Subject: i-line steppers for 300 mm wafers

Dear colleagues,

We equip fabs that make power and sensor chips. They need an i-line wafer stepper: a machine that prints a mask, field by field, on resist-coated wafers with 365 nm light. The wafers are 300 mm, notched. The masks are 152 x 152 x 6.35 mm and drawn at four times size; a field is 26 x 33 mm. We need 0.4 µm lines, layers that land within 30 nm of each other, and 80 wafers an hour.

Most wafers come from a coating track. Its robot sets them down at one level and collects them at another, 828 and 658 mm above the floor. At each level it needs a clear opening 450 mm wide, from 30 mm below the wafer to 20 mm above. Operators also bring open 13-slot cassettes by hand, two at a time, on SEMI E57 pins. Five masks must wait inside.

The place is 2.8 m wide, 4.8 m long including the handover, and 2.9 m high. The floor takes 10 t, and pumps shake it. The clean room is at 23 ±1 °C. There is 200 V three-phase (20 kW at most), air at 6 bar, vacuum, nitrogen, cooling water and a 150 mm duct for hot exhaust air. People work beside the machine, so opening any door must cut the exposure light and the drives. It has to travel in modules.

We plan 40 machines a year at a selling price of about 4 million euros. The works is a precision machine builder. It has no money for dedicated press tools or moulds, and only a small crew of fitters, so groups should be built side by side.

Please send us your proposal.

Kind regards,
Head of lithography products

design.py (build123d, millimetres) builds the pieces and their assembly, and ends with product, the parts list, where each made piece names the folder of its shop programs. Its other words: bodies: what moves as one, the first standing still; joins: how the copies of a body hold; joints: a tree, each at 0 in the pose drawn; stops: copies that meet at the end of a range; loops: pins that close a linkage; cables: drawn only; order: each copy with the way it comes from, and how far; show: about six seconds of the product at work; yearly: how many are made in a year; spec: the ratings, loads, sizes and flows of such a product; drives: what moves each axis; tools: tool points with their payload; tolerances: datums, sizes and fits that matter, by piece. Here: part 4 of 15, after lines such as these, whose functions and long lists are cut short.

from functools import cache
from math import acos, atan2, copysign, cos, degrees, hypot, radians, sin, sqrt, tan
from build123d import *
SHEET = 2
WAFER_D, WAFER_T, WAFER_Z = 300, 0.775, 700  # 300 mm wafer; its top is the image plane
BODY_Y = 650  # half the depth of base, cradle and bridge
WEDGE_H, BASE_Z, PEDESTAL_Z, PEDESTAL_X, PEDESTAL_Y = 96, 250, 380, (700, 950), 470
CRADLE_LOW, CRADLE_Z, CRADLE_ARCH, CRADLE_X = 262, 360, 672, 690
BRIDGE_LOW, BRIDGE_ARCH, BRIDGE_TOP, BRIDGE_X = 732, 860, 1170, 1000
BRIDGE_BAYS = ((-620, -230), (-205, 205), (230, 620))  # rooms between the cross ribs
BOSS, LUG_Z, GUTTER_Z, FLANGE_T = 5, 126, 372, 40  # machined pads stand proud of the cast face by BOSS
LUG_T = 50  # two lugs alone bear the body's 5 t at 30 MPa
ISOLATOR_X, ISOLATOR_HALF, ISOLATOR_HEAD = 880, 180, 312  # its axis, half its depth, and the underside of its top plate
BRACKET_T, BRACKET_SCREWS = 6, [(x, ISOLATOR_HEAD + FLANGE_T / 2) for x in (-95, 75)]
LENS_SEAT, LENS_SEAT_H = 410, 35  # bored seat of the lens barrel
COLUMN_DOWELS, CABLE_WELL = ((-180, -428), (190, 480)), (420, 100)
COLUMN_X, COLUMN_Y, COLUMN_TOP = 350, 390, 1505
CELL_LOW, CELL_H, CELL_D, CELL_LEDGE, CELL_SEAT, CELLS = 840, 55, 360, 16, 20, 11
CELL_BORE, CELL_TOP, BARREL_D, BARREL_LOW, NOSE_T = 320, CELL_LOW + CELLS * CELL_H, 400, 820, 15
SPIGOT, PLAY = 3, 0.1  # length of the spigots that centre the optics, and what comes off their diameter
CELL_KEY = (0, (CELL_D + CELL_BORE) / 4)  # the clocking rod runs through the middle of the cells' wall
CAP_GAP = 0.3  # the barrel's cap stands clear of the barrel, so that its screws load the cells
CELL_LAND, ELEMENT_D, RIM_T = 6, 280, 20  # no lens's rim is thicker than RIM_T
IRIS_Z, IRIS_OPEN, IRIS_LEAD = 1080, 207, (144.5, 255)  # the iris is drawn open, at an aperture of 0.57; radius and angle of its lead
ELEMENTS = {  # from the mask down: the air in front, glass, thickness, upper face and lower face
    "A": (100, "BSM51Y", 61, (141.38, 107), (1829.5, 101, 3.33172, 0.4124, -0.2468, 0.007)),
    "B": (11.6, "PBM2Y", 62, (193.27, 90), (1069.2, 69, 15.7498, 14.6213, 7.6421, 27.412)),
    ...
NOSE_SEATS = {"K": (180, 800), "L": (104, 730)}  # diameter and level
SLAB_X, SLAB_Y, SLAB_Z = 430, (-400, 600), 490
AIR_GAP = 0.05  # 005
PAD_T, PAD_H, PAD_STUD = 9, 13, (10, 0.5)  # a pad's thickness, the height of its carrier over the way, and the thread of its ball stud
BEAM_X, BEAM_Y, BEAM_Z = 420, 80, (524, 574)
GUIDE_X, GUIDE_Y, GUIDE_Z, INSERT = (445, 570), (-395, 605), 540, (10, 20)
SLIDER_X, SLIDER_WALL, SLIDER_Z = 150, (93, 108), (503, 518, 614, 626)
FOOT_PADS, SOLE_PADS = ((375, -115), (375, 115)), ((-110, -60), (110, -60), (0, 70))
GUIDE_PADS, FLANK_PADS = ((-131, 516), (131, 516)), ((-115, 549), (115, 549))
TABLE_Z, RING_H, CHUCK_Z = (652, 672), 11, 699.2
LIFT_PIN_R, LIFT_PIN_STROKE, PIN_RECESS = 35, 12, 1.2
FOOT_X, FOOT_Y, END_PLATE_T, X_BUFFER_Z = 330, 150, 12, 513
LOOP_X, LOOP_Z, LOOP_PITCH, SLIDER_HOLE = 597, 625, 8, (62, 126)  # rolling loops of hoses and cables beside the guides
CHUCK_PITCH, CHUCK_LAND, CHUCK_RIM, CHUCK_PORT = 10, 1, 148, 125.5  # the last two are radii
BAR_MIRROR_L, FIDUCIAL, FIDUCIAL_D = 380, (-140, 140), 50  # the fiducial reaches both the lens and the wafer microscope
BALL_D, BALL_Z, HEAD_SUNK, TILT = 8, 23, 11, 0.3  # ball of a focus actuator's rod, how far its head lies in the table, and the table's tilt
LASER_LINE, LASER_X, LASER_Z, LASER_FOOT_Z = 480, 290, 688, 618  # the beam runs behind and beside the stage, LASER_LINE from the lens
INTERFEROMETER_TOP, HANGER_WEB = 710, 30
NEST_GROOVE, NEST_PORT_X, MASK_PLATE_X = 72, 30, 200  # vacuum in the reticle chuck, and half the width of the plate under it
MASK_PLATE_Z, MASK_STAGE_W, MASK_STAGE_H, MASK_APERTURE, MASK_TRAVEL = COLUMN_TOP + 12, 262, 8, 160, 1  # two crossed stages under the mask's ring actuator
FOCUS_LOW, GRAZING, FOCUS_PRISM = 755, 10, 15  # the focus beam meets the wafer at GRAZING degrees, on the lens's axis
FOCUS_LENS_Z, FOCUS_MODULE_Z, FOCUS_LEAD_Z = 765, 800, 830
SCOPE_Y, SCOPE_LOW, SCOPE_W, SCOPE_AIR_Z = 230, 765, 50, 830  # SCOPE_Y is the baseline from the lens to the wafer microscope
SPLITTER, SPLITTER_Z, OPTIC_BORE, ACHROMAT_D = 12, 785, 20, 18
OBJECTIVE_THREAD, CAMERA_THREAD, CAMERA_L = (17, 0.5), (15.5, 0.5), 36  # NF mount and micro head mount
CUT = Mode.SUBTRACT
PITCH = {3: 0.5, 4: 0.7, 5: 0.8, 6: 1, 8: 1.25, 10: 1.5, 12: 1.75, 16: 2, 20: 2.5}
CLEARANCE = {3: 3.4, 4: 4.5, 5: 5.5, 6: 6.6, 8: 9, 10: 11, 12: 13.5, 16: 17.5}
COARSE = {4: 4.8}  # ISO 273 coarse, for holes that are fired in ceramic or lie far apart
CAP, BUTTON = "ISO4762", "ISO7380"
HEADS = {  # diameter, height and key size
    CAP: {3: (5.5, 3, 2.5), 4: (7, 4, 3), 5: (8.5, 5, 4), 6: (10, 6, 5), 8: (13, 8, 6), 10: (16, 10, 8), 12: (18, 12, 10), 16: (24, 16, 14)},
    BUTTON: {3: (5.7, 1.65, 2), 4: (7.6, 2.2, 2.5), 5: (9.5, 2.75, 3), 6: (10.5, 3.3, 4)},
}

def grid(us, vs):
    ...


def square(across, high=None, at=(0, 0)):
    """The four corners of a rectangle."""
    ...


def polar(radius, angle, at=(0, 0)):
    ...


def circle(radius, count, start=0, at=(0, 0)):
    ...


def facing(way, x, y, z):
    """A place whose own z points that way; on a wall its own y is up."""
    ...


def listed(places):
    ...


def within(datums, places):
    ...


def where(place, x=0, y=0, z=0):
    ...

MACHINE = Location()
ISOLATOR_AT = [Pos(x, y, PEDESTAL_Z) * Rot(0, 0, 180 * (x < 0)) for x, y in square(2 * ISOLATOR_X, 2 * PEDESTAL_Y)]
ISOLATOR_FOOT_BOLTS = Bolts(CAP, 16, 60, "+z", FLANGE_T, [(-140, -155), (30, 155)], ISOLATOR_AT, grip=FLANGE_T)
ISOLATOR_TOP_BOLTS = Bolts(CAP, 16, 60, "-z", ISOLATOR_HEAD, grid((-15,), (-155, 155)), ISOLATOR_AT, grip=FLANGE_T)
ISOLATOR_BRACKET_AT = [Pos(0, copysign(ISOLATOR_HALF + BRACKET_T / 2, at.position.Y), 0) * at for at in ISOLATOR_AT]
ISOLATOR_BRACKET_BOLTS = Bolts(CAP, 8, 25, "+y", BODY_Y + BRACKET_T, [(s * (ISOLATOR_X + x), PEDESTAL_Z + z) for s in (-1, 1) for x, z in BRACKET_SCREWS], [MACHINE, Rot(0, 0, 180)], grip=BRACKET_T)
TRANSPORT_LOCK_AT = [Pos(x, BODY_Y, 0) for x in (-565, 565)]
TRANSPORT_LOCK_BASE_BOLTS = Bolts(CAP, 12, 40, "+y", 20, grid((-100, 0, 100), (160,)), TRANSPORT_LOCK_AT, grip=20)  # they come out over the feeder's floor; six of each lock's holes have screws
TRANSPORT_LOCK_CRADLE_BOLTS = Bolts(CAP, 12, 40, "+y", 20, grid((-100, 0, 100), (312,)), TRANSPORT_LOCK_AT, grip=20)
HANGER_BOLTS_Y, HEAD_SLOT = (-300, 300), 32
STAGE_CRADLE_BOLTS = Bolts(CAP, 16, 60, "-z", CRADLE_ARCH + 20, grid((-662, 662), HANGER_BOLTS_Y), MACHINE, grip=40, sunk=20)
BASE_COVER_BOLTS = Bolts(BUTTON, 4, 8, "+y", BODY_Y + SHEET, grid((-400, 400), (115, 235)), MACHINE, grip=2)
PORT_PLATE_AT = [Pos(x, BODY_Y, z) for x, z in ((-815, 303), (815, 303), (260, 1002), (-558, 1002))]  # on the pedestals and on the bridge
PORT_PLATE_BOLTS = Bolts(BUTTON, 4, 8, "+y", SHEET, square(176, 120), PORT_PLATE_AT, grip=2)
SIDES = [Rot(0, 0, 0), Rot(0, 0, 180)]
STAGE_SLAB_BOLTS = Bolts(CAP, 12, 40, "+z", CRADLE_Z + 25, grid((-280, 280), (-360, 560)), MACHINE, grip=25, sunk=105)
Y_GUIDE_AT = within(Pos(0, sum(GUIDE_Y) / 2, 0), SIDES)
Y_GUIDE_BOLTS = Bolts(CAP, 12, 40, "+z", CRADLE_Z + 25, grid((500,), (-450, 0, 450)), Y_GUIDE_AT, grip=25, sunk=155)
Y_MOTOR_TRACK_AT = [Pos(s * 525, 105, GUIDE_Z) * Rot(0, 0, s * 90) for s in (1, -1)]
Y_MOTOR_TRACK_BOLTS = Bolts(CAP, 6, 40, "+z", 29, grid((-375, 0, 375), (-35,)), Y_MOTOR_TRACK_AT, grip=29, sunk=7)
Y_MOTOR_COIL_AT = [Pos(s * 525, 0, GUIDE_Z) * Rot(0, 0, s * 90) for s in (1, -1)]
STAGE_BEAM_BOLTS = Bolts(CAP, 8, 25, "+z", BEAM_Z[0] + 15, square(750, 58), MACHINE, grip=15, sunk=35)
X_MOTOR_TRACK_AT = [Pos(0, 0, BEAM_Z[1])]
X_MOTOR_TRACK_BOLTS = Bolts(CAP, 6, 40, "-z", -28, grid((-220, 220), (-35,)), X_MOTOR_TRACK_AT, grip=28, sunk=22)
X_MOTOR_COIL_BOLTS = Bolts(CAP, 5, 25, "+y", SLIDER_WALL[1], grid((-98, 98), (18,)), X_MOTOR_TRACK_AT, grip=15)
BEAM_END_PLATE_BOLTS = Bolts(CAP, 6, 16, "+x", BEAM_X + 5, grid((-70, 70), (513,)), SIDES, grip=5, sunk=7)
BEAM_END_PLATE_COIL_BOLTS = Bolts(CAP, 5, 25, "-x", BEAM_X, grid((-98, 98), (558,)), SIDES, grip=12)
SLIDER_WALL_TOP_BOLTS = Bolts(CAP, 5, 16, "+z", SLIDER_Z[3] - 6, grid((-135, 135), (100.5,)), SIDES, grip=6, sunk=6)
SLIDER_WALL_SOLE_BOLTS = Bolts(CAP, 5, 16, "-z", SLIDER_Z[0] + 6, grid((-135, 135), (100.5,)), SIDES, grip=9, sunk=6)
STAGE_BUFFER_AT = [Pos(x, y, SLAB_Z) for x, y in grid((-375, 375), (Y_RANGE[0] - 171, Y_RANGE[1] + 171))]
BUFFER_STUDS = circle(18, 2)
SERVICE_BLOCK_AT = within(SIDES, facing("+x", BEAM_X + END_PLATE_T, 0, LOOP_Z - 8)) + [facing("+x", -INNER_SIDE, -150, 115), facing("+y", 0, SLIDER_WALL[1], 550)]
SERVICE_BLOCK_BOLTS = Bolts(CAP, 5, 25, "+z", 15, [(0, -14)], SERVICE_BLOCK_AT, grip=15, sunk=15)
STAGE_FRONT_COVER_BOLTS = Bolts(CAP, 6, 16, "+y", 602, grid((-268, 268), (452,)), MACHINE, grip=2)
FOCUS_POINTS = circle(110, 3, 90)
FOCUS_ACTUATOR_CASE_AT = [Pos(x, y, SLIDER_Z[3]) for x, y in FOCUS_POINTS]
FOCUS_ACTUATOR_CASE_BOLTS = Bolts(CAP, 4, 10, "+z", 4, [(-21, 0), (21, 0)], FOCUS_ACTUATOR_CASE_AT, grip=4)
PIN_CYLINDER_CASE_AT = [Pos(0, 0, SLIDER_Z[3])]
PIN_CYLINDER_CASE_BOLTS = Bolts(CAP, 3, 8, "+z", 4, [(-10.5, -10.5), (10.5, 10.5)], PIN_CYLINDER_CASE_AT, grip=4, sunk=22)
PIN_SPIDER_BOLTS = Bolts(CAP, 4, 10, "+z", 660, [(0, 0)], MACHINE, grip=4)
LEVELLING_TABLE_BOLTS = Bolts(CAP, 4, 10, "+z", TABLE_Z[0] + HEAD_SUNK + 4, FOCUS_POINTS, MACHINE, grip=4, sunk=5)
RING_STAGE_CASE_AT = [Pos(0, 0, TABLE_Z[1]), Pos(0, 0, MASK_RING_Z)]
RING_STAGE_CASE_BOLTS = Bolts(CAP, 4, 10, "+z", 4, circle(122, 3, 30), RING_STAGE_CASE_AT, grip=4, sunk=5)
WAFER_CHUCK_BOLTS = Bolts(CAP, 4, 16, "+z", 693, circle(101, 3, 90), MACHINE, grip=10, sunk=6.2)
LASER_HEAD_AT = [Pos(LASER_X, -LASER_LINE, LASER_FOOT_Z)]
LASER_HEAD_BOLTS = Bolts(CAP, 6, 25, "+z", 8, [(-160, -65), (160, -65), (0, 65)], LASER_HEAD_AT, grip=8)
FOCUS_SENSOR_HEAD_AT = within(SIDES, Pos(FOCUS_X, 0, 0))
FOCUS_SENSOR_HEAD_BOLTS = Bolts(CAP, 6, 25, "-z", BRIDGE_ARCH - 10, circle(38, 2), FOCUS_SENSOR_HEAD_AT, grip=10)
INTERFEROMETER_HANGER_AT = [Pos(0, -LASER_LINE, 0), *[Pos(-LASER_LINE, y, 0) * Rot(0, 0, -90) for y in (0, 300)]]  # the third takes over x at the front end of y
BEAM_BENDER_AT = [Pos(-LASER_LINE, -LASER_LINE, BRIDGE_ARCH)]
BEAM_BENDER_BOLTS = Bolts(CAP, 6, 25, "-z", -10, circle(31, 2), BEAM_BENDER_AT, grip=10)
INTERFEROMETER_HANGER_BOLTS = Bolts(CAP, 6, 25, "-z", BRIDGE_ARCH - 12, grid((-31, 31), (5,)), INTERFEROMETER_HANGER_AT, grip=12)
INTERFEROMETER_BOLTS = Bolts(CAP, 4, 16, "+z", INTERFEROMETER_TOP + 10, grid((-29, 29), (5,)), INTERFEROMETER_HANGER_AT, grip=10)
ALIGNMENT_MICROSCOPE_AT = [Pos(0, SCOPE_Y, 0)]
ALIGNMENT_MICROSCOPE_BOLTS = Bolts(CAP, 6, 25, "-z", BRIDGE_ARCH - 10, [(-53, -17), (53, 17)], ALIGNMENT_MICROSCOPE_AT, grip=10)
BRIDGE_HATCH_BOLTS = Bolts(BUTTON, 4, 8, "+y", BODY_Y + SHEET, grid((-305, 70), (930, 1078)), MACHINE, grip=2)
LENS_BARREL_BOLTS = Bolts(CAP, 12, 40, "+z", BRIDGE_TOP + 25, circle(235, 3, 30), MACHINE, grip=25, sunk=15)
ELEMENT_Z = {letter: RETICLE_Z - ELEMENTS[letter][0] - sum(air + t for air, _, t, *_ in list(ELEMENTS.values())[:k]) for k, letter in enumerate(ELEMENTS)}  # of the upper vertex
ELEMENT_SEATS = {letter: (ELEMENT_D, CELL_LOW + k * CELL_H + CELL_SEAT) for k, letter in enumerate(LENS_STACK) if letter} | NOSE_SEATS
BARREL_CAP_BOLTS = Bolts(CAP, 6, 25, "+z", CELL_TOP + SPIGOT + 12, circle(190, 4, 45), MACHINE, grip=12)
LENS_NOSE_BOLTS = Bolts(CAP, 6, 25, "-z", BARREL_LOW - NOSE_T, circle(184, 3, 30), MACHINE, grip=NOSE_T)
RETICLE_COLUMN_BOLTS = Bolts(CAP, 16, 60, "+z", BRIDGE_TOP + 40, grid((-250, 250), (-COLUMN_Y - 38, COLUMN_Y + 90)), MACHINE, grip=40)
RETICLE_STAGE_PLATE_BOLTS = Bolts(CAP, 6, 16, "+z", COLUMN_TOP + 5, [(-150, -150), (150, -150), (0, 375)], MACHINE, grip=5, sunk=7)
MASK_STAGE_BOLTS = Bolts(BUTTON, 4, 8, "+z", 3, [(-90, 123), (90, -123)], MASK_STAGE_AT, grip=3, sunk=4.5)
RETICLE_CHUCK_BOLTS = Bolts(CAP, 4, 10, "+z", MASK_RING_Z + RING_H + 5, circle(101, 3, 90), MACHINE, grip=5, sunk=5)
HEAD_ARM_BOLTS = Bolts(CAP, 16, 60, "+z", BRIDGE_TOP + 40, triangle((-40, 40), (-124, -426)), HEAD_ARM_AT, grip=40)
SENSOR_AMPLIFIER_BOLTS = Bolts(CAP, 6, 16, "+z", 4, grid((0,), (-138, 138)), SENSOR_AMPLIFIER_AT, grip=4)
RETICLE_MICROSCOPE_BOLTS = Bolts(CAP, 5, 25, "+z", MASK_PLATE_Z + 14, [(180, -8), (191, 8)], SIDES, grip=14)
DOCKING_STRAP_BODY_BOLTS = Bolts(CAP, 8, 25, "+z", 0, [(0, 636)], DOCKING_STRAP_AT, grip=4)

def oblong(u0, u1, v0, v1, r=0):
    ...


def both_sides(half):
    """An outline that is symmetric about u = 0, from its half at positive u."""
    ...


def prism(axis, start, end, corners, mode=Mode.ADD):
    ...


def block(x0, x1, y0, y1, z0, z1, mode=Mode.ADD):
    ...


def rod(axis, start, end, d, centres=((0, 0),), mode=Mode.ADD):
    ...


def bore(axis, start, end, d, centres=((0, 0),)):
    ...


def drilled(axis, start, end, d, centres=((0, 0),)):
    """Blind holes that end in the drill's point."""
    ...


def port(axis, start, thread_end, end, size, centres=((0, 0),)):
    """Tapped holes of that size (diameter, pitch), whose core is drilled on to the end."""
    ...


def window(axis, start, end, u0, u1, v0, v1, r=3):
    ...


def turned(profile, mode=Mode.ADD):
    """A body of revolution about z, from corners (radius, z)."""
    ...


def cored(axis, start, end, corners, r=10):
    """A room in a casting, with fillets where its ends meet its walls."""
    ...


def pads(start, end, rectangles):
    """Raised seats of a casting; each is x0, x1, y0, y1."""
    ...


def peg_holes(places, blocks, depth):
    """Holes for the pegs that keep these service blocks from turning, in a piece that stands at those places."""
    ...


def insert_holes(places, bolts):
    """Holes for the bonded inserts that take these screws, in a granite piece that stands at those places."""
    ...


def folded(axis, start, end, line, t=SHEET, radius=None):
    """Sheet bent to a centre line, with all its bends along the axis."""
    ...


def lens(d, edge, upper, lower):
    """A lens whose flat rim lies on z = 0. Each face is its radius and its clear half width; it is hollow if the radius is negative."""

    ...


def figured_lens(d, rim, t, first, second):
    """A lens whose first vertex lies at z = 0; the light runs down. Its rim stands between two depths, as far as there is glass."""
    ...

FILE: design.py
def drill(part, places, clear=(), tap=(), series=CLEARANCE):
    """Clearance holes, counterbores and tapped holes for the screws that pass through or end in a piece that stands at those places."""
    room, holes = part.part.bounding_box(optimal=False), {}
    for bolts in (*clear, *tap):
        head = HEADS[bolts.standard][bolts.d][0]
        cuts = [(series[bolts.d], 0, -bolts.grip), (round(head + 1.1), bolts.sunk, 0)]
        if bolts in tap:
            cuts = [(bolts.d, -bolts.grip, -bolts.length - 3 * PITCH[bolts.d])]
        for seat in within([place.inverse() for place in listed(places)], bolts.seats):
            for d, top, bottom in cuts:
                ends = zip(where(seat, z=top), where(seat, z=bottom), room.min, room.max)
                if top > bottom and all(min(a, b) < high and max(a, b) > low for a, b, low, high in ends):
                    middle = seat * Pos(0, 0, (top + bottom) / 2)
                    holes.setdefault((d, top - bottom), {})[tuple(where(middle))] = middle
    for (d, depth), middles in holes.items():
        with Locations(*middles.values()):
            Cylinder(d / 2, depth, mode=CUT)


@cache
def make_screw(standard, d, length):
    across, high, key = HEADS[standard][d]
    crown = [(across / 2, 0.9 * high), (across / 2 - 0.1 * high, high)] if standard == CAP else [(across / 2, 0.2 * high), (0.33 * across, high)]
    with BuildPart() as part:
        turned([(0, -length), (d / 2, -length), (d / 2, 0), (across / 2, 0), *crown, (0, high)])
        prism("z", 0.45 * high, high, circle(key / sqrt(3), 6), CUT)
    return part.part


# ---------------------------------------------------------------- Pieces: isolated body
@cache
def make_levelling_wedge():
    with BuildPart() as part:
        block(-80, 80, -100, 100, 0, 32)
        block(-70, 70, -92, 92, 32, 64)
        block(-80, 80, -100, 100, 64, WEDGE_H)
        prism("y", 92, 112, circle(14, 6, at=(0, 48)))
    return part.part


@cache
def base_frame_casting():
    # Ring with four hollow pedestals; cored from below
    with BuildPart() as part:
        inner, outer = PEDESTAL_X
        lug = [(outer - 40, WEDGE_H + BOSS), (outer - 20, LUG_Z - LUG_T, 10), (1030, LUG_Z - LUG_T, 5), (1030, LUG_Z), (outer, LUG_Z, 10), (outer, LUG_Z + 20), (outer - 20, LUG_Z)]
        prism("y", -BODY_Y, BODY_Y, both_sides([(690, 50, 10), (715, WEDGE_H + BOSS, 10), (outer, WEDGE_H + BOSS), (outer, PEDESTAL_Z), (inner, PEDESTAL_Z), (inner, BASE_Z, 8)]))
        window("z", 0, BASE_Z, -560, 560, -450, 450, 60)
        window("x", -outer, outer, -290, 290, BASE_Z, 500, 30)
        for s in (-1, 1):
            for x0, x1 in ((-665, -240), (-215, 215), (240, 665)):
                cored("z", 0, BASE_Z - 25, oblong(x0, x1, s * 475, s * 620, 20))
            cored("z", 0, BASE_Z - 25, oblong(s * 585, s * 925, -265, 265, 20))
            bore("y", s * 600, s * BODY_Y, 80, grid((-330, 0, 330), (165,)))  # core holes
            for t in (-1, 1):
                cored("z", 0, BASE_Z - 25, oblong(s * 585, s * 675, t * 290, t * 450, 20))
                cored("z", 130, PEDESTAL_Z - 35, oblong(s * 722, s * 925, t * 315, t * 625, 20))
                bore("z", 50, 140, 90, [(s * 825, t * 385)])
                bore("y", t * 600, t * BODY_Y, 80, [(s * 815, 290)])
                pads(WEDGE_H, WEDGE_H + BOSS, [(s * 735, s * 905, t * 445, t * BODY_Y)])
                prism("y", t * 560, t * BODY_Y, [(s * x, *rest) for x, *rest in lug])  # jacking and lifting lug
                bore("z", LUG_Z - LUG_T, LUG_Z, 26, [(s * 995, t * 600)])
    return part.part


@cache
def make_base_frame():
    with BuildPart() as part:
        add(base_frame_casting())
        drill(part, MACHINE, tap=[ISOLATOR_FOOT_BOLTS, TRANSPORT_LOCK_BASE_BOLTS, BASE_COVER_BOLTS, PORT_PLATE_BOLTS, DOCKING_STRAP_BODY_BOLTS])
    return part.part


@cache
def make_isolator():
    # Foot plate, air chamber in its cover, voice coils on the inner side, diaphragm and top plate; servo valves stand on the outer corners
    with BuildPart() as part:
        half, head = ISOLATOR_HALF, ISOLATOR_HEAD
        prism("z", 0, FLANGE_T, oblong(-180, 185, -half, half, 6))
        prism("z", FLANGE_T, 58, oblong(-110, 168, -123, 123, 8))
        prism("z", 58, 294, oblong(-118, 175, -130, 130, 8))
        prism("z", 294, 300, oblong(-121, 178, -133, 133, 10))
        prism("z", FLANGE_T, 285, oblong(-172, -110, -105, 105, 6))
        turned([(0, 300), (90, 300), (90, head, 6), (0, head)])
        block(-130, 115, -half, half, head, BRIDGE_LOW - PEDESTAL_Z)
        for s in (-1, 1):
            block(92, 172, s * 120, s * 162, FLANGE_T, 122)
            rod("z", 122, 172, 28, [(108, s * 147)])
            rod("z", 122, 155, 24, [(150, s * 147)])
            rod("z", 172, 182, 12, [(108, s * 147)])
            for at in ((112, 70), (148, 105), (155, 62)):
                prism("y", s * 162, s * 170, circle(14, 6, at=at))
                rod("y", s * 170, s * 178, 20, [at])
            rod("y", s * 130, s * 133, 10, square(255, 195, (28, 178)))
        drill(part, ISOLATOR_AT, clear=[ISOLATOR_FOOT_BOLTS, ISOLATOR_TOP_BOLTS], tap=[ISOLATOR_BRACKET_BOLTS])
    return part.part


@cache
def make_isolator_bracket():
    # Screwed to the isolator's top plate: its tab holds the bridge and its leg the cradle, fore and aft
    with BuildPart() as part:
        top, low, face = BRIDGE_LOW - PEDESTAL_Z, ISOLATOR_HEAD, BRACKET_T / 2
        tab = [(53, top, 3), (53, top + 52, 6), (-53, top + 52, 6), (-53, top, 3)]
        leg = [(-165, top, 3), (-165, top - 22, 3), (-238, top - 22, 3), (-238, 27, 3), (-186, 27, 3), (-186, low - 12, 3), (-150, low - 12, 3), (-150, low, 3)]
        prism("y", -face, face, [(118, low, 3), (118, top, 3), *tab, *leg])
        bore("y", -face, face, 14, grid((-214,), (64, 182, 300)))
        drill(part, ISOLATOR_BRACKET_AT, clear=[ISOLATOR_BRACKET_BOLTS])
    return part.part


@cache
def make_transport_lock():
    # Ties the cradle to the base until the isolators are pumped up
    with BuildPart() as part:
        prism("y", 0, 20, oblong(-125, 125, 90, 335, 5))
        bore("y", 0, 20, 13.5, [*grid((-50, 50), (160, 312)), *grid((-100, -50, 50, 100), (280,)), *grid((-100, -50, 0, 50, 100), (120,))])
        drill(part, TRANSPORT_LOCK_AT, clear=[TRANSPORT_LOCK_BASE_BOLTS, TRANSPORT_LOCK_CRADLE_BOLTS])
    return part.part


@cache
def stage_cradle_casting():
    # Hangs under the bridge and carries the wafer stage
    with BuildPart() as part:
        prism("y", -BODY_Y, BODY_Y, both_sides([(CRADLE_X, CRADLE_LOW, 8), (CRADLE_X, BRIDGE_LOW), (625, BRIDGE_LOW), (625, GUTTER_Z, 4), (GUIDE_X[1], GUTTER_Z), (GUIDE_X[1], CRADLE_Z - BOSS)]))
        window("x", -CRADLE_X, CRADLE_X, -400, 400, 440, CRADLE_ARCH, 40)
        for s in (-1, 1):
            block(s * (GUIDE_X[0] - 5), s * GUIDE_X[1], *GUIDE_Y, CRADLE_Z - BOSS, CRADLE_Z)  # the guide lies against the gutter's edge
            pads(CRADLE_Z - BOSS, CRADLE_Z, [(s * 220, s * 340, y - 60, y + 60) for y in (-340, 100, 540)])
            cored("x", s * 650, s * 720, oblong(-400, 400, 290, 415, 20))
            for t in (-1, 1):
                prism("y", t * 615, t * BODY_Y, [(s * 580, GUTTER_Z), (s * 625, GUTTER_Z), (s * 625, 450)])
                cored("x", s * 650, s * 720, oblong(t * 425, t * 615, 290, 685, 20))
        for x, y in grid((-480, -160, 160, 480), (-415, 0, 415)):
            cored("z", CRADLE_LOW - 20, CRADLE_Z - 32, oblong(x - 147, x + 147, y - 195, y + 195, 20))
        stool = (-LASER_LINE - 75, -LASER_LINE + 73)
        prism("y", *stool, [(LASER_X + x, z, r) for x, z, r in both_sides([(150, CRADLE_Z - 10, 0), (150, CRADLE_Z - BOSS, 0), (130, CRADLE_Z - BOSS, 10), (130, LASER_FOOT_Z - 22, 10), (180, LASER_FOOT_Z - 22, 0), (180, LASER_FOOT_Z, 0)])])
        window("y", *stool, LASER_X - 110, LASER_X + 110, CRADLE_Z - BOSS, LASER_FOOT_Z - 22, 20)
    return part.part


@cache
def make_stage_cradle():
    with BuildPart() as part:
        add(stage_cradle_casting())
        for y in HANGER_BOLTS_Y:  # slots for the screws' heads
            block(-CRADLE_X, CRADLE_X, y - HEAD_SLOT / 2, y + HEAD_SLOT / 2, CRADLE_ARCH, CRADLE_ARCH + STAGE_CRADLE_BOLTS.sunk, CUT)
        bore("z", BRIDGE_LOW - 38, BRIDGE_LOW, 20, square(1315, 1040))  # M20 for hoist rings
        drill(part, MACHINE, clear=[STAGE_CRADLE_BOLTS], tap=[TRANSPORT_LOCK_CRADLE_BOLTS, STAGE_SLAB_BOLTS, Y_GUIDE_BOLTS, LASER_HEAD_BOLTS])
    return part.part


@cache
def make_base_cover():
    with BuildPart() as part:
        prism("y", BODY_Y, BODY_Y + SHEET, oblong(-420, 420, 100, BASE_Z, 3))
        drill(part, MACHINE, clear=[BASE_COVER_BOLTS])
    return part.part


@cache
def make_port_plate():
    with BuildPart() as part:
        prism("y", 0, SHEET, oblong(-100, 100, -72, 72, 6))
        drill(part, PORT_PLATE_AT, clear=[PORT_PLATE_BOLTS])
    return part.part


# ---------------------------------------------------------------- Pieces: wafer stage
@cache
def make_stage_slab():
    # Lapped flat to 2 microns; its threads are bonded inserts
    with BuildPart() as part:
        block(-SLAB_X, SLAB_X, *SLAB_Y, CRADLE_Z, SLAB_Z)
        chamfer(part.faces().sort_by(Axis.Z)[-1].edges(), 2)
        for y, inward in zip(SLAB_Y, (1, -1)):
            bore("y", y, y + 60 * inward, 20, grid((-350, 350), (425,)))  # for lifting pins
        drill(part, MACHINE, clear=[STAGE_SLAB_BOLTS])
        bore("z", SLAB_Z - INSERT[1], SLAB_Z, INSERT[0], [where(at, *stud)[:2] for at in STAGE_BUFFER_AT for stud in BUFFER_STUDS])
        insert_holes(MACHINE, STAGE_FRONT_COVER_BOLTS)
    return part.part


@cache
def make_y_guide():
    # Its lapped inner face steers the beam; the motor track lies on top
    with BuildPart() as part:
        block(*GUIDE_X, -500, 500, CRADLE_Z, GUIDE_Z)
        chamfer(part.edges().filter_by(Axis.Y), 2)
        for s in (-1, 1):
            bore("y", s * 440, s * 500, 20, [(sum(GUIDE_X) / 2, 490)])  # for lifting pins
        drill(part, Y_GUIDE_AT, clear=[Y_GUIDE_BOLTS])
        insert_holes(Y_GUIDE_AT, Y_MOTOR_TRACK_BOLTS)
    return part.part


@cache
def make_granite_insert():
    with BuildPart() as part:
        r, long = (INSERT[0] - PLAY) / 2, INSERT[1]
        turned([(3, 0), (r, 0), (r, -8), (r - 1, -10), (r, -12), (r, -long), (0, -long), (0, 4 - long), (3, 4 - long)])
    return part.part


@cache
def make_motor_track():
    with BuildPart() as part:
        block(-400, 400, -45, 45, 0, 36)
        block(-400, 400, -25, 45, 11, 25, CUT)
        drill(part, Y_MOTOR_TRACK_AT, clear=[Y_MOTOR_TRACK_BOLTS])
        drill(part, X_MOTOR_TRACK_AT, tap=[X_MOTOR_TRACK_BOLTS])
    return part.part


@cache
def make_motor_coil():
    with BuildPart() as part:
        block(-110, 110, -24, 50, 11.5, 24.5)
        block(-110, 110, 50, 93, 4, 32)
        drill(part, Y_MOTOR_COIL_AT, tap=[BEAM_END_PLATE_COIL_BOLTS])
    return part.part


@cache
def make_beam_foot():
    with BuildPart() as part:
        block(FOOT_X, BEAM_X, -FOOT_Y, FOOT_Y, SLIDER_Z[0], BEAM_Z[0])
        bore("z", SLIDER_Z[0], BEAM_Z[0], PAD_STUD[0], FOOT_PADS)
        bore("x", FOOT_X, FOOT_X + 14, 6, [(0, X_BUFFER_Z)])
        drill(part, SIDES, tap=[STAGE_BEAM_BOLTS, BEAM_END_PLATE_BOLTS])
    return part.part


@cache
def make_stage_beam():
    # Hollow ceramic beam; both flanks are lapped as the guide of x
    with BuildPart() as part:
        block(-BEAM_X, BEAM_X, -BEAM_Y, BEAM_Y, *BEAM_Z)
        bore("x", -BEAM_X, BEAM_X, 26, grid((-58, 0, 58), (sum(BEAM_Z) / 2,)))
        for x, y, z in map(where, X_MOTOR_TRACK_BOLTS.seats):  # slots, for the ceramic's shrinkage scatters
            for r, top in ((CLEARANCE[6] / 2, BEAM_Z[1]), (5.5, z)):
                window("z", BEAM_Z[0], top, x - r - 3, x + r + 3, y - r, y + r, r)
        drill(part, MACHINE, clear=[STAGE_BEAM_BOLTS])
    return part.part


@cache
def make_beam_end_plate():
    # Carries the guide pads, the y motor's coil and, on its ear, the end of the rolling loop
    with BuildPart() as part:
        prism("x", BEAM_X, BEAM_X + END_PLATE_T, both_sides([(FOOT_Y, 494, 4), (FOOT_Y, 545, 4), (115, 580, 4), (45, 580, 10), (45, LOOP_Z + 17, 4)]))
        bore("x", BEAM_X, BEAM_X + END_PLATE_T, PAD_STUD[0], GUIDE_PADS)
        peg_holes(SIDES, SERVICE_BLOCK_AT[:1], END_PLATE_T)
        drill(part, SIDES, clear=[BEAM_END_PLATE_BOLTS, BEAM_END_PLATE_COIL_BOLTS], tap=[SERVICE_BLOCK_BOLTS])
    return part.part


@cache
def make_slider_top():
    with BuildPart() as part:
        prism("z", *SLIDER_Z[2:], oblong(-SLIDER_X, SLIDER_X, -120, 145, 10))
        bore("z", *SLIDER_Z[2:], 24, [SLIDER_HOLE])  # for leads and tubes
        drill(part, MACHINE, clear=[SLIDER_WALL_TOP_BOLTS], tap=[FOCUS_ACTUATOR_CASE_BOLTS, PIN_CYLINDER_CASE_BOLTS])
    return part.part

@cache
def make_slider_wall():
    with BuildPart() as part:
        block(-SLIDER_X, SLIDER_X, *SLIDER_WALL, *SLIDER_Z[1:3])
        bore("y", *SLIDER_WALL, PAD_STUD[0], FLANK_PADS)
        peg_holes(SIDES, SERVICE_BLOCK_AT[3], SLIDER_WALL[1] - SLIDER_WALL[0])
        drill(part, SIDES, clear=[X_MOTOR_COIL_BOLTS], tap=[SLIDER_WALL_TOP_BOLTS, SLIDER_WALL_SOLE_BOLTS, SERVICE_BLOCK_BOLTS])
    return part.part


@cache
def make_slider_sole():
    with BuildPart() as part:
        prism("z", *SLIDER_Z[:2], oblong(-SLIDER_X, SLIDER_X, -SLIDER_WALL[1], SLIDER_WALL[1], 3))
        bore("z", *SLIDER_Z[:2], PAD_STUD[0], SOLE_PADS)
        drill(part, MACHINE, clear=[SLIDER_WALL_SOLE_BOLTS])
    return part.part


@cache
def make_air_pad():
    # Swivels on its ball; a spanner on the stud's collar sets the film, by 0.007 for 5 degrees
    with BuildPart() as part:
        rod("z", AIR_GAP, PAD_T, 40)
        with Locations((0, 0, PAD_T - 1)):
            Sphere(4)
        prism("z", PAD_T + 1, PAD_H - 1, circle(7.5, 6))
        rod("z", PAD_H - 1, PAD_H + 10, PAD_STUD[0])
        rod("x", 0, 26, 3, [(0, 7)])  # barb of the twin tube
    return part.part


@cache
def make_stage_buffer():
    with BuildPart() as part:
        prism("z", 0, 34, oblong(-30, 30, -20, 20, 5))
        rod("z", 1 - INSERT[1], 0, INSERT[0] - PLAY, BUFFER_STUDS)
    return part.part


@cache
def make_slider_buffer():
    with BuildPart() as part:
        turned([(0, -10), (3, -10), (3, 0), (7.5, 0), (7.5, 13, 2), (0, 13)])
    return part.part


@cache
def make_service_block():
    with BuildPart() as part:
        prism("z", 0, 30, oblong(-45, 45, -25, 25, 3))
        rod("z", 30, 34, 7.5, [(LOOP_PITCH * (k - 2.5), 8) for k in range(6)])
        rod("z", -3, 0, 4.3, [(0, 14)])
        drill(part, SERVICE_BLOCK_AT, clear=[SERVICE_BLOCK_BOLTS])
    return part.part


@cache
def make_stage_front_cover():
    # Guards the lead between the two front limit switches
    with BuildPart() as part:
        folded("z", 416, 488, [(-280, 601), (-250, 601), (-250, 640), (250, 640), (250, 601), (280, 601)])
        drill(part, MACHINE, clear=[STAGE_FRONT_COVER_BOLTS])
    return part.part


@cache
def make_focus_actuator_case():
    with BuildPart() as part:
        prism("z", 0, 4, oblong(-27, 27, -15, 15, 6))
        rod("z", 4, 17, 29)
        bore("z", 4.5, 17, 14.1)
        drill(part, FOCUS_ACTUATOR_CASE_AT, clear=[FOCUS_ACTUATOR_CASE_BOLTS])
    return part.part


@cache
def make_focus_actuator_rod():
    # The three rods focus the table together and tilt it singly
    with BuildPart() as part:
        rod("z", 5, 18, 14)
        rod("z", 18, BALL_Z, 4)
        with Locations((0, 0, BALL_Z)):
            Sphere(BALL_D / 2)
    return part.part


@cache
def make_focus_actuator_head():
    with BuildPart() as part:
        rod("z", BALL_Z - 2.5, TABLE_Z[0] + HEAD_SUNK - SLIDER_Z[3], 14)
        with Locations((0, 0, BALL_Z)):
            Sphere(BALL_D / 2 + 0.02, mode=CUT)
        drill(part, FOCUS_ACTUATOR_CASE_AT, tap=[LEVELLING_TABLE_BOLTS])
    return part.part


@cache
def make_pin_cylinder_case():
    with BuildPart() as part:
        prism("z", 0, 26, oblong(-15, 15, -15, 15, 3))
        bore("z", 3, 20, 16)
        bore("z", 20, 26, 8.1)
        drill(part, PIN_CYLINDER_CASE_AT, clear=[PIN_CYLINDER_CASE_BOLTS])
    return part.part


@cache
def make_pin_cylinder_rod():
    with BuildPart() as part:
        rod("z", 3, 8, 15.9)
        rod("z", 8, 30, 8)
        drill(part, PIN_CYLINDER_CASE_AT, tap=[PIN_SPIDER_BOLTS])
    return part.part


@cache
def make_pin_spider():
    with BuildPart() as part:
        prism("z", 656, 660, [(*corner, 7) for corner in circle(LIFT_PIN_R + 14, 3, 90)])
        bore("z", 656, 660, 3, circle(LIFT_PIN_R, 3, 90))
        drill(part, MACHINE, clear=[PIN_SPIDER_BOLTS])
    return part.part


@cache
def make_wafer_pin():
    # Three lift the wafer off the chuck, and three carry it on each shelf of the in-line port
    with BuildPart() as part:
        turned([(0, 0), (1.3, 0), (1.54, 0.6), (1.54, 4), (3, 4), (3, 42, 1), (0, 42)])
    return part.part


@cache
def make_levelling_table():
    # Carries chuck and bar mirrors on three actuators, and is pocketed from below to save moving mass
    with BuildPart() as part:
        prism("z", *TABLE_Z, [(-205, -205, 8), (175, -205, 8), (175, 100, 8), (100, 175, 8), (-205, 175, 8)])
        bore("z", *TABLE_Z, 100)
        bore("z", TABLE_Z[0], TABLE_Z[0] + HEAD_SUNK, 18, FOCUS_POINTS)
        pockets = [(-195, -115, -195, -80), (-107, -14, -195, -80), (14, 86, -195, -80), (94, 165, -195, -80), (-195, -122, -72, 42), (-195, -122, 50, 165), (-114, -22, 78, 165), (122, 165, -72, 90), (22, 90, 78, 165)]
        for pocket in pockets:
            window("z", TABLE_Z[0], TABLE_Z[1] - 6, *pocket, 10)
        drill(part, MACHINE, clear=[LEVELLING_TABLE_BOLTS], tap=[RING_STAGE_CASE_BOLTS])
    return part.part


@cache
def make_bar_mirror():
    # Both beams of an interferometer stay on it over the stage's whole travel
    with BuildPart() as part:
        block(-BAR_MIRROR_L / 2, BAR_MIRROR_L / 2, -12.5, 12.5, 0, 27)
    return part.part


@cache
def make_reference_plate():
    with BuildPart() as part:
        rod("z", TABLE_Z[1], WAFER_Z, FIDUCIAL_D, [FIDUCIAL])
    return part.part


@cache
def make_ring_stage_case():
    with BuildPart() as part:
        turned([(90, 0), (130, 0), (130, 9), (112.55, 9), (112.55, 2), (90, 2)])
        drill(part, RING_STAGE_CASE_AT, clear=[RING_STAGE_CASE_BOLTS])
    return part.part


@cache
def make_ring_stage_rotor():
    with BuildPart() as part:
        turned([(90, 2), (112.5, 2), (112.5, RING_H), (90, RING_H)])
        drill(part, RING_STAGE_CASE_AT, tap=[WAFER_CHUCK_BOLTS, RETICLE_CHUCK_BOLTS])
    return part.part


@cache
def make_wafer_chuck():
    # Wafer chuck 300: a tenth of the wafer's back lies on narrow lapped rings; a rim and a collar round each hole seal the vacuum
    with BuildPart() as part:
        low, floor, pins = TABLE_Z[1] + RING_H, CHUCK_Z - 0.4, circle(LIFT_PIN_R, 3, 90)
        rod("z", low, CHUCK_Z, WAFER_D + 2)
        chamfer(part.edges().filter_by(GeomType.CIRCLE), 0.4)
        with BuildSketch(Plane.XY.offset(floor)) as grooves:
            for r in reversed(range(CHUCK_PITCH, CHUCK_RIM, CHUCK_PITCH)):
                Circle(min(r + CHUCK_PITCH, CHUCK_RIM))
                Circle(r + CHUCK_LAND, mode=CUT)
            Circle(CHUCK_PITCH)
            with PolarLocations(CHUCK_RIM / 2, 3):
                Rectangle(CHUCK_RIM - 2, 2)
            with Locations(*pins, *[tuple(where(seat)[:2]) for seat in WAFER_CHUCK_BOLTS.seats]):
                Circle(5.2, mode=CUT)
        extrude(grooves.sketch, amount=1, mode=CUT)
        bore("z", low, CHUCK_Z, 8, pins)
        bore("z", low + 7, CHUCK_Z, 3, [(CHUCK_PORT, 0)])
        bore("x", CHUCK_PORT - 3, WAFER_D, 4, [(0, low + 7)])  # the vacuum tube is bonded in
        drill(part, MACHINE, clear=[WAFER_CHUCK_BOLTS], series=COARSE)
    return part.part


@cache
def make_wafer():
    with BuildPart() as part:
        rod("z", CHUCK_Z, CHUCK_Z + WAFER_T, WAFER_D)
        prism("z", CHUCK_Z, CHUCK_Z + 1, [(0, WAFER_D / 2 - 1), (2, WAFER_D / 2 + 1), (-2, WAFER_D / 2 + 1)], CUT)
    return part.part


@cache
def make_laser_head():
    with BuildPart() as part:
        block(-180, 180, -73, 73, 0, 8)
        prism("x", -175, 175, oblong(-55, 55, 4, 120, 8))
        rod("x", -190, -175, 25, [(0, LASER_Z - LASER_FOOT_Z)])
        drill(part, LASER_HEAD_AT, clear=[LASER_HEAD_BOLTS])
    return part.part


# ---------------------------------------------------------------- Pieces: bridge, projection lens and illuminator head
@cache
def bridge_casting():
    # Box that carries all the optics
    with BuildPart() as part:
        low, arch, top, floor, roof = BRIDGE_LOW + BOSS, BRIDGE_ARCH + BOSS, BRIDGE_TOP - BOSS, 890, BRIDGE_TOP - LENS_SEAT_H
        prism("y", -BODY_Y, BODY_Y, both_sides([(550, arch, 15), (640, low), (BRIDGE_X, low), (BRIDGE_X, 926, 12), (935, 950, 15), (860, 1080, 30), (633, top, 30)]))
        shoulder = [(575, 880), (660, 765), (970, 765), (970, 905), (912, 928), (838, 1055), (625, roof), (575, roof)]
        for s in (-1, 1):
            for (y0, y1), hole in zip(BRIDGE_BAYS, (-325, CABLE_WELL[1], 525)):
                cored("y", y0, y1, oblong(s * 285, s * 550, floor, roof, 20))
                cored("y", y0, y1, [(s * x, z, 15) for x, z in shoulder])
                bore("z", BRIDGE_ARCH, floor, 110, [(s * 400, hole)])
                bore("x", s * 960, s * BRIDGE_X, 90, [((y0 + y1) / 2, 835)])
            bore("z", roof, top, 90, [(s * CABLE_WELL[0], CABLE_WELL[1])])
            bore("y", -BODY_Y, BODY_Y, 32, [(s * 855, 900)])  # for lifting bars
            pads(BRIDGE_LOW, low, [(s * 640, s * 695, -BODY_Y, BODY_Y), *[(s * 745, s * 985, t * 285, t * BODY_Y) for t in (-1, 1)]])
            pads(top, BRIDGE_TOP, [(s * 380, s * 530, -455, -95), (s * 375, s * 605, 275, 585)])
        cored("x", -260, 260, oblong(-620, -12, floor, roof, 20))
        cored("x", -260, 260, [(12, floor, 20), (530, floor, 15), (530, 940, 15), (620, 940, 20), (620, roof, 20), (12, roof, 20)])
        bore("x", -290, 290, 120, grid((-450, 450), (1040,)))
        turned([(0, arch), (246, arch), (246, floor), (232, floor, 10), (232, roof, 10), (246, roof), (246, top), (0, top)])
        pads(top, BRIDGE_TOP, [(-COLUMN_X - 5, COLUMN_X + 5, -COLUMN_Y - 75, COLUMN_Y + 135)])
        pads(BRIDGE_ARCH, arch, [(-320, 320, -65, 65), (-70, 70, 150, 310), *[(x - 45, x + 45, y - 45, y + 45) for x, y, _ in map(where, INTERFEROMETER_HANGER_AT + BEAM_BENDER_AT)]])
        bore("z", BRIDGE_ARCH, roof, LENS_SEAT + 10)
        bore("z", roof, BRIDGE_TOP, LENS_SEAT)
        window("y", 560, BODY_Y, -260, 84, 800, 912, 10)
        bore("y", 600, BODY_Y, 100, [(-120, 1030)])
        bore("y", 600, BODY_Y, 60, grid((220, -510), (1002,)))
        bore("y", -BODY_Y, -600, 100, [(0, 1010)])
    return part.part


@cache
def make_bridge():
    with BuildPart() as part:
        add(bridge_casting())
        bore("z", BRIDGE_TOP - 20, BRIDGE_TOP, 10, COLUMN_DOWELS)
        drill(part, MACHINE, tap=[ISOLATOR_TOP_BOLTS, STAGE_CRADLE_BOLTS, FOCUS_SENSOR_HEAD_BOLTS, INTERFEROMETER_HANGER_BOLTS, BEAM_BENDER_BOLTS, ALIGNMENT_MICROSCOPE_BOLTS])
        drill(part, MACHINE, tap=[BRIDGE_HATCH_BOLTS, PORT_PLATE_BOLTS, LENS_BARREL_BOLTS, RETICLE_COLUMN_BOLTS, HEAD_ARM_BOLTS, SENSOR_AMPLIFIER_BOLTS])
    return part.part


@cache
def make_focus_sensor_head():
    # One head throws five slits on the field; the other images them on a line sensor, where they shift with height and tilt
    with BuildPart() as part:
        prism("y", -16, 16, both_sides([(16, FOCUS_LOW), (16, BRIDGE_ARCH - 10, 9), (48, BRIDGE_ARCH - 10), (48, BRIDGE_ARCH)]))
        for d, floor in ((OPTIC_BORE, FOCUS_MODULE_Z), (ACHROMAT_D, FOCUS_LENS_Z), (12, FOCUS_LOW)):
            bore("z", floor, BRIDGE_ARCH, d)
        bore("x", 0, 16, 8, [(0, FOCUS_LEAD_Z)])
        drill(part, FOCUS_SENSOR_HEAD_AT, clear=[FOCUS_SENSOR_HEAD_BOLTS])
    return part.part


@cache
def make_focus_module():
    with BuildPart() as part:
        turned([(0, 2), (6, 2), (6, 0), ((OPTIC_BORE - PLAY) / 2, 0), ((OPTIC_BORE - PLAY) / 2, 20, 1), (0, 20)])
    return part.part


@cache
def make_achromat():
    with BuildPart() as part:
        lens(ACHROMAT_D - PLAY, 4, (40, 5.9), (40, 5.9))
    return part.part


@cache
def make_focus_prism():
    # The beam crosses both its short faces squarely, so only the mirrored long one turns it
    with BuildPart() as part:
        half = FOCUS_PRISM / 2
        prism("y", -half, half, [(-half, 0), polar(FOCUS_PRISM, GRAZING - 90, (-half, 0)), (half, 0)])
    return part.part


@cache
def make_interferometer_hanger():
    # A solid post, deepest along the measuring beams
    with BuildPart() as part:
        low, web = INTERFEROMETER_TOP, HANGER_WEB / 2
        sole, flange = low + INTERFEROMETER_BOLTS.grip, BRIDGE_ARCH - INTERFEROMETER_HANGER_BOLTS.grip
        prism("y", -18, 28, both_sides([(35, low), (35, sole), (web, sole, 9), (web, flange, 9), (42, flange), (42, BRIDGE_ARCH)]))
        drill(part, INTERFEROMETER_HANGER_AT, clear=[INTERFEROMETER_HANGER_BOLTS, INTERFEROMETER_BOLTS])
    return part.part


@cache
def make_interferometer():
    with BuildPart() as part:
        block(-35, 35, -25, 35, 662, INTERFEROMETER_TOP)
        rod("y", 35, 40, 14, grid((-18, 18), (LASER_Z,)))
        rod("x", -39, 39, 14, [(0, LASER_Z)])  # the laser's beam passes through its splitter
        drill(part, INTERFEROMETER_HANGER_AT, tap=[INTERFEROMETER_BOLTS])
    return part.part


@cache
def make_beam_bender():
    # Two fine screws behind its mirror set the beam's heading and height
    with BuildPart() as part:
        beam = LASER_Z - BRIDGE_ARCH
        prism("z", -BEAM_BENDER_BOLTS.grip, 0, oblong(-40, 40, -20, 20, 4))
        rod("z", beam + 20, 0, 25)
        prism("z", beam - 20, beam + 20, [(20, 20), (-20, 20), (-20, 0), (0, -20), (20, -20)])
        for axis in "xy":
            rod(axis, 20, 24, 14, [(0, beam)])
        with Locations(*[Rot(0, 0, 45) * facing("-x", -20, 7 * s, beam + 12 * s) for s in (-1, 1)]):
            Cylinder(4, 14)
        drill(part, BEAM_BENDER_AT, clear=[BEAM_BENDER_BOLTS])
    return part.part


@cache
def make_alignment_microscope():
    # Lights the wafer's marks through its objective, and turns their image to the camera
    with BuildPart() as part:
        half = SCOPE_W / 2
        prism("y", -half, half, both_sides([(half, SCOPE_LOW), (half, BRIDGE_ARCH - 10, 9), (65, BRIDGE_ARCH - 10), (65, BRIDGE_ARCH)]))
        bore("z", SPLITTER_Z, BRIDGE_ARCH, OPTIC_BORE)
        bore("z", SCOPE_LOW, SPLITTER_Z, 10)
        port("z", SCOPE_LOW, SCOPE_LOW + 6, SCOPE_LOW + 8, OBJECTIVE_THREAD)
        port("x", half, half - 6, 5, CAMERA_THREAD, [(0, SPLITTER_Z + 1.5 * SPLITTER)])
        bore("x", -half, 0, 8, [(0, SPLITTER_Z + SPLITTER / 2)])  # the light guide is bonded in
        bore("y", -half, half, 16, [(0, SCOPE_AIR_Z)])  # tempered air passes through to the gap under the lens
        drill(part, ALIGNMENT_MICROSCOPE_AT, clear=[ALIGNMENT_MICROSCOPE_BOLTS])
    return part.part


@cache
def make_scope_objective():
    with BuildPart() as part:
        r = OBJECTIVE_THREAD[0] / 2
        turned([(0, -2), (6, -2), (6, -4), (r, -4), (r, 0), (12, 0), (12, 31), (8, 40), (6, 40), (6, 39), (0, 39)])
    return part.part


@cache
def make_scope_prism():
    with BuildPart() as part:
        half = SPLITTER / 2
        prism("y", -half, half, [(-half, 0), (half, 0), (half, 2 * SPLITTER), (-half, SPLITTER)])
    return part.part


@cache
def make_scope_camera():
    with BuildPart() as part:
        r = CAMERA_THREAD[0] / 2
        turned([(0, 2), (5, 2), (5, -4), (r, -4), (r, 0), (9, 0), (9, CAMERA_L - 8, 1), (4, CAMERA_L - 8), (4, CAMERA_L), (0, CAMERA_L)])
    return part.part


@cache
def make_bridge_hatch():
    with BuildPart() as part:
        prism("y", BODY_Y, BODY_Y + SHEET, oblong(-320, 84, 914, 1092, 3))
        drill(part, MACHINE, clear=[BRIDGE_HATCH_BOLTS])
    return part.part


@cache
def make_lens_barrel():
    # Bored in one setting for all its cells; its spigot centres it in the bridge
    with BuildPart() as part:
        top, flange, r, cells, seat = CELL_TOP + SPIGOT, BRIDGE_TOP + FLANGE_T, BARREL_D / 2, CELL_D / 2, (LENS_SEAT - PLAY) / 2
        outside = [(r - 1, BARREL_LOW), (r, BARREL_LOW + 1), (r, BRIDGE_TOP - 30), (seat, BRIDGE_TOP - 20), (seat, BRIDGE_TOP), (260, BRIDGE_TOP), (260, flange - 1), (259, flange), (r, flange), (r, top)]
        turned(outside + [(cells + 1, top), (cells, top - 2), (cells, CELL_LOW), (150, CELL_LOW), (150, BARREL_LOW)])
        bore("z", flange - 28, flange, 12, circle(235, 2))  # M12 for hoist rings
        bore("z", BARREL_LOW, CELL_LOW, 6, [CELL_KEY])
        drill(part, MACHINE, clear=[LENS_BARREL_BOLTS], tap=[BARREL_CAP_BOLTS, LENS_NOSE_BOLTS])
    return part.part


def cell_ring():
    with BuildPart() as part:
        r, inner = CELL_D / 2 - 0.03, CELL_BORE / 2
        free, top = r - 0.5, CELL_SEAT + CELL_LAND  # only a short land centres the cell, so it can't jam on its way down the barrel
        outside = [(free - 1, 0), (free, 1), (free, CELL_SEAT - 2), (r, CELL_SEAT), (r, top), (free, top + 2), (free, CELL_H - 1), (free - 1, CELL_H)]
        turned([(inner, 0), *outside, (inner, CELL_H), (inner, CELL_SEAT), (130, CELL_SEAT), (130, CELL_LEDGE), (inner, CELL_LEDGE)])
    return part.part


def cell_cuts():
    """The opening that leaves twelve pads on tangent blades, and the slots behind the three seats, whose blades are held at both ends."""
    pad = [(135, -6, 0.5), (135, 6, 0.5), (144, 6, 1), (144, 52, 0.5)]
    blade = [(155, -29, 1), (157, 6, 20), (151, 42, 1), (148, 42, 1), (148, -6, 1), *pad]
    seat = [(144, -24, 0.5), (144, -6, 1), *pad]

    def at(angle, corners):
        return [(*polar(v, angle + 90, polar(u, angle)), r) for u, v, r in corners]

    return [[corner for k in range(12) for corner in at(30 * k, blade if k % 4 else seat)], *[at(120 * k, oblong(148, 152, -20, 20, 1.5)) for k in range(3)]]


@cache
def make_lens_cell():
    # Three seats place the lens and nine soft blades share its weight; all yield radially as it warms
    with BuildPart() as part:
        add(cell_ring())
        for outline in cell_cuts():
            prism("z", CELL_LEDGE, CELL_SEAT, outline, CUT)
        bore("z", 0, CELL_H, 6.1, [CELL_KEY])
        bore("z", CELL_H - 12, CELL_H, 5, circle(CELL_KEY[1], 3, 30))  # M5 for the rods by which it is lowered
    return part.part


@cache
def make_lens_element(letter):
    with BuildPart() as part:
        d, seat = ELEMENT_SEATS[letter]
        depth = ELEMENT_Z[letter] - seat
        figured_lens(d, (depth - RIM_T, depth), *ELEMENTS[letter][2:])
    return part.part


@cache
def make_aperture_iris():
    # Stands in the pupil, and sets the aperture between 0.45 and 0.57
    with BuildPart() as part:
        turned(oblong(IRIS_OPEN / 2, (CELL_BORE - PLAY) / 2, IRIS_Z, IRIS_Z + 6))
    return part.part


@cache
def make_clocking_rod():
    # Keeps each cell at the angle at which the lens was tuned
    with BuildPart() as part:
        rod("z", CELL_LOW, CELL_TOP - 5, 5.97, [CELL_KEY])
        rod("z", CELL_LOW - 15, CELL_LOW, 6, [CELL_KEY])
    return part.part


@cache
def make_barrel_cap():
    # Its spigot clamps the stack of cells, and its skirt all but meets the first element; nitrogen enters at its rim and sinks through the cells to the nose
    with BuildPart() as part:
        r, spigot, face, skirt = BARREL_D / 2, (CELL_D - PLAY) / 2, CELL_TOP + SPIGOT, CELL_TOP - 27.5
        turned([(110, skirt), (118, skirt), (118, CELL_TOP), (spigot - 0.5, CELL_TOP), (spigot, CELL_TOP + 0.5), (spigot, face + CAP_GAP), (r, face + CAP_GAP), (r, face + 12), (110, face + 12)])
        block(-40, 40, -r, 2 - r, face, face + 12, CUT)
        bore("y", -r, 9 - r, 5, [(0, face + 6)])
        bore("y", -r, -158, 4.2, [(0, face + 6)])
        drilled("z", CELL_TOP, face + 7, 6.8, [(0, -158)])
        bore("z", CELL_TOP, face + 12, 4.5, [polar(*IRIS_LEAD)])  # the iris's lead is sealed in
        drill(part, MACHINE, clear=[BARREL_CAP_BOLTS])
    return part.part


@cache
def make_tube_fitting():
    with BuildPart() as part:
        turned([(1.25, -4), (2.5, -4), (2.5, 0), (4.9, 0), (4.9, 14.5), (4, 14.5), (4, 16.7), (2.1, 16.7), (2.1, 1.7), (1.25, 1.7)])
        prism("z", 0, 4, circle(10 / sqrt(3), 6))
    return part.part


@cache
def make_lens_nose():
    # Holds the last two elements, and leaves room for the focus beam
    with BuildPart() as part:
        spigot, top, flange, tip = (300 - PLAY) / 2, BARREL_LOW + SPIGOT, BARREL_LOW - NOSE_T, WAFER_Z + 18
        (wide, upper), (narrow, lower) = ((d / 2 + PLAY, level) for d, level in NOSE_SEATS.values())
        outside = [(52, tip), (125, flange), (BARREL_D / 2, flange), (BARREL_D / 2, BARREL_LOW), (spigot, BARREL_LOW), (spigot, top - 1), (spigot - 1, top)]
        seats = [(wide + 1, top), (wide, top - 2), (wide, upper), (78, upper), (78, upper - 28), (narrow, lower + RIM_T), (narrow, lower), (45, lower), (45, tip)]
        turned(outside + seats)
        bore("z", flange, top, 6, [(0, -135)])  # the purge gas leaves here
        drill(part, MACHINE, clear=[LENS_NOSE_BOLTS])
    return part.part


@cache
def reticle_column_casting():
    # Bell over the lens
    with BuildPart() as part:
        foot, top = BRIDGE_TOP + FLANGE_T, COLUMN_TOP - BOSS
        prism("z", BRIDGE_TOP, top, oblong(-COLUMN_X, COLUMN_X, -COLUMN_Y, COLUMN_Y, 20))
        prism("z", BRIDGE_TOP, foot - BOSS, oblong(-COLUMN_X, COLUMN_X, -COLUMN_Y - 70, COLUMN_Y + 130, 15))
        rod("z", foot - BOSS, foot, 44, [where(seat)[:2] for seat in RETICLE_COLUMN_BOLTS.seats])
        for x in (-150, -95, 95, 150):
            prism("x", x - 10, x + 10, [(COLUMN_Y, foot - BOSS), (COLUMN_Y + 120, foot - BOSS), (COLUMN_Y + 40, top - 20), (COLUMN_Y, top - 20)])
        block(-COLUMN_X + 20, COLUMN_X - 20, COLUMN_Y, COLUMN_Y + 45, top - 20, top)
        pads(top, COLUMN_TOP, [(-175, 175, -175, 175), (-175, 175, 350, 400)])
        cored("z", BRIDGE_TOP - 20, top - 20, oblong(20 - COLUMN_X, COLUMN_X - 20, 20 - COLUMN_Y, COLUMN_Y - 20, 20))
        bore("z", top - 20, COLUMN_TOP, 240)
        bore("y", -COLUMN_Y, 30 - COLUMN_Y, 70, [(0, 1430)])  # for the purge line
        bore("x", -COLUMN_X, COLUMN_X, 40, grid((-240, 280), (1420,)))  # for lifting bars
    return part.part


@cache
def make_reticle_column():
    with BuildPart() as part:
        add(reticle_column_casting())
        bore("z", BRIDGE_TOP, BRIDGE_TOP + FLANGE_T, 10, COLUMN_DOWELS)
        drill(part, MACHINE, clear=[RETICLE_COLUMN_BOLTS], tap=[RETICLE_STAGE_PLATE_BOLTS])
    return part.part


@cache
def make_column_dowel():
    with BuildPart() as part:
        rod("z", 0, 40, 10)
    return part.part


@cache
def make_reticle_stage_plate():
    with BuildPart() as part:
        prism("z", COLUMN_TOP, MASK_PLATE_Z, oblong(-MASK_PLATE_X, MASK_PLATE_X, -170, 400, 10))
        bore("z", COLUMN_TOP, MASK_PLATE_Z, 190)
        drill(part, MACHINE, clear=[RETICLE_STAGE_PLATE_BOLTS], tap=[MASK_STAGE_BOLTS, RETICLE_MICROSCOPE_BOLTS])
    return part.part
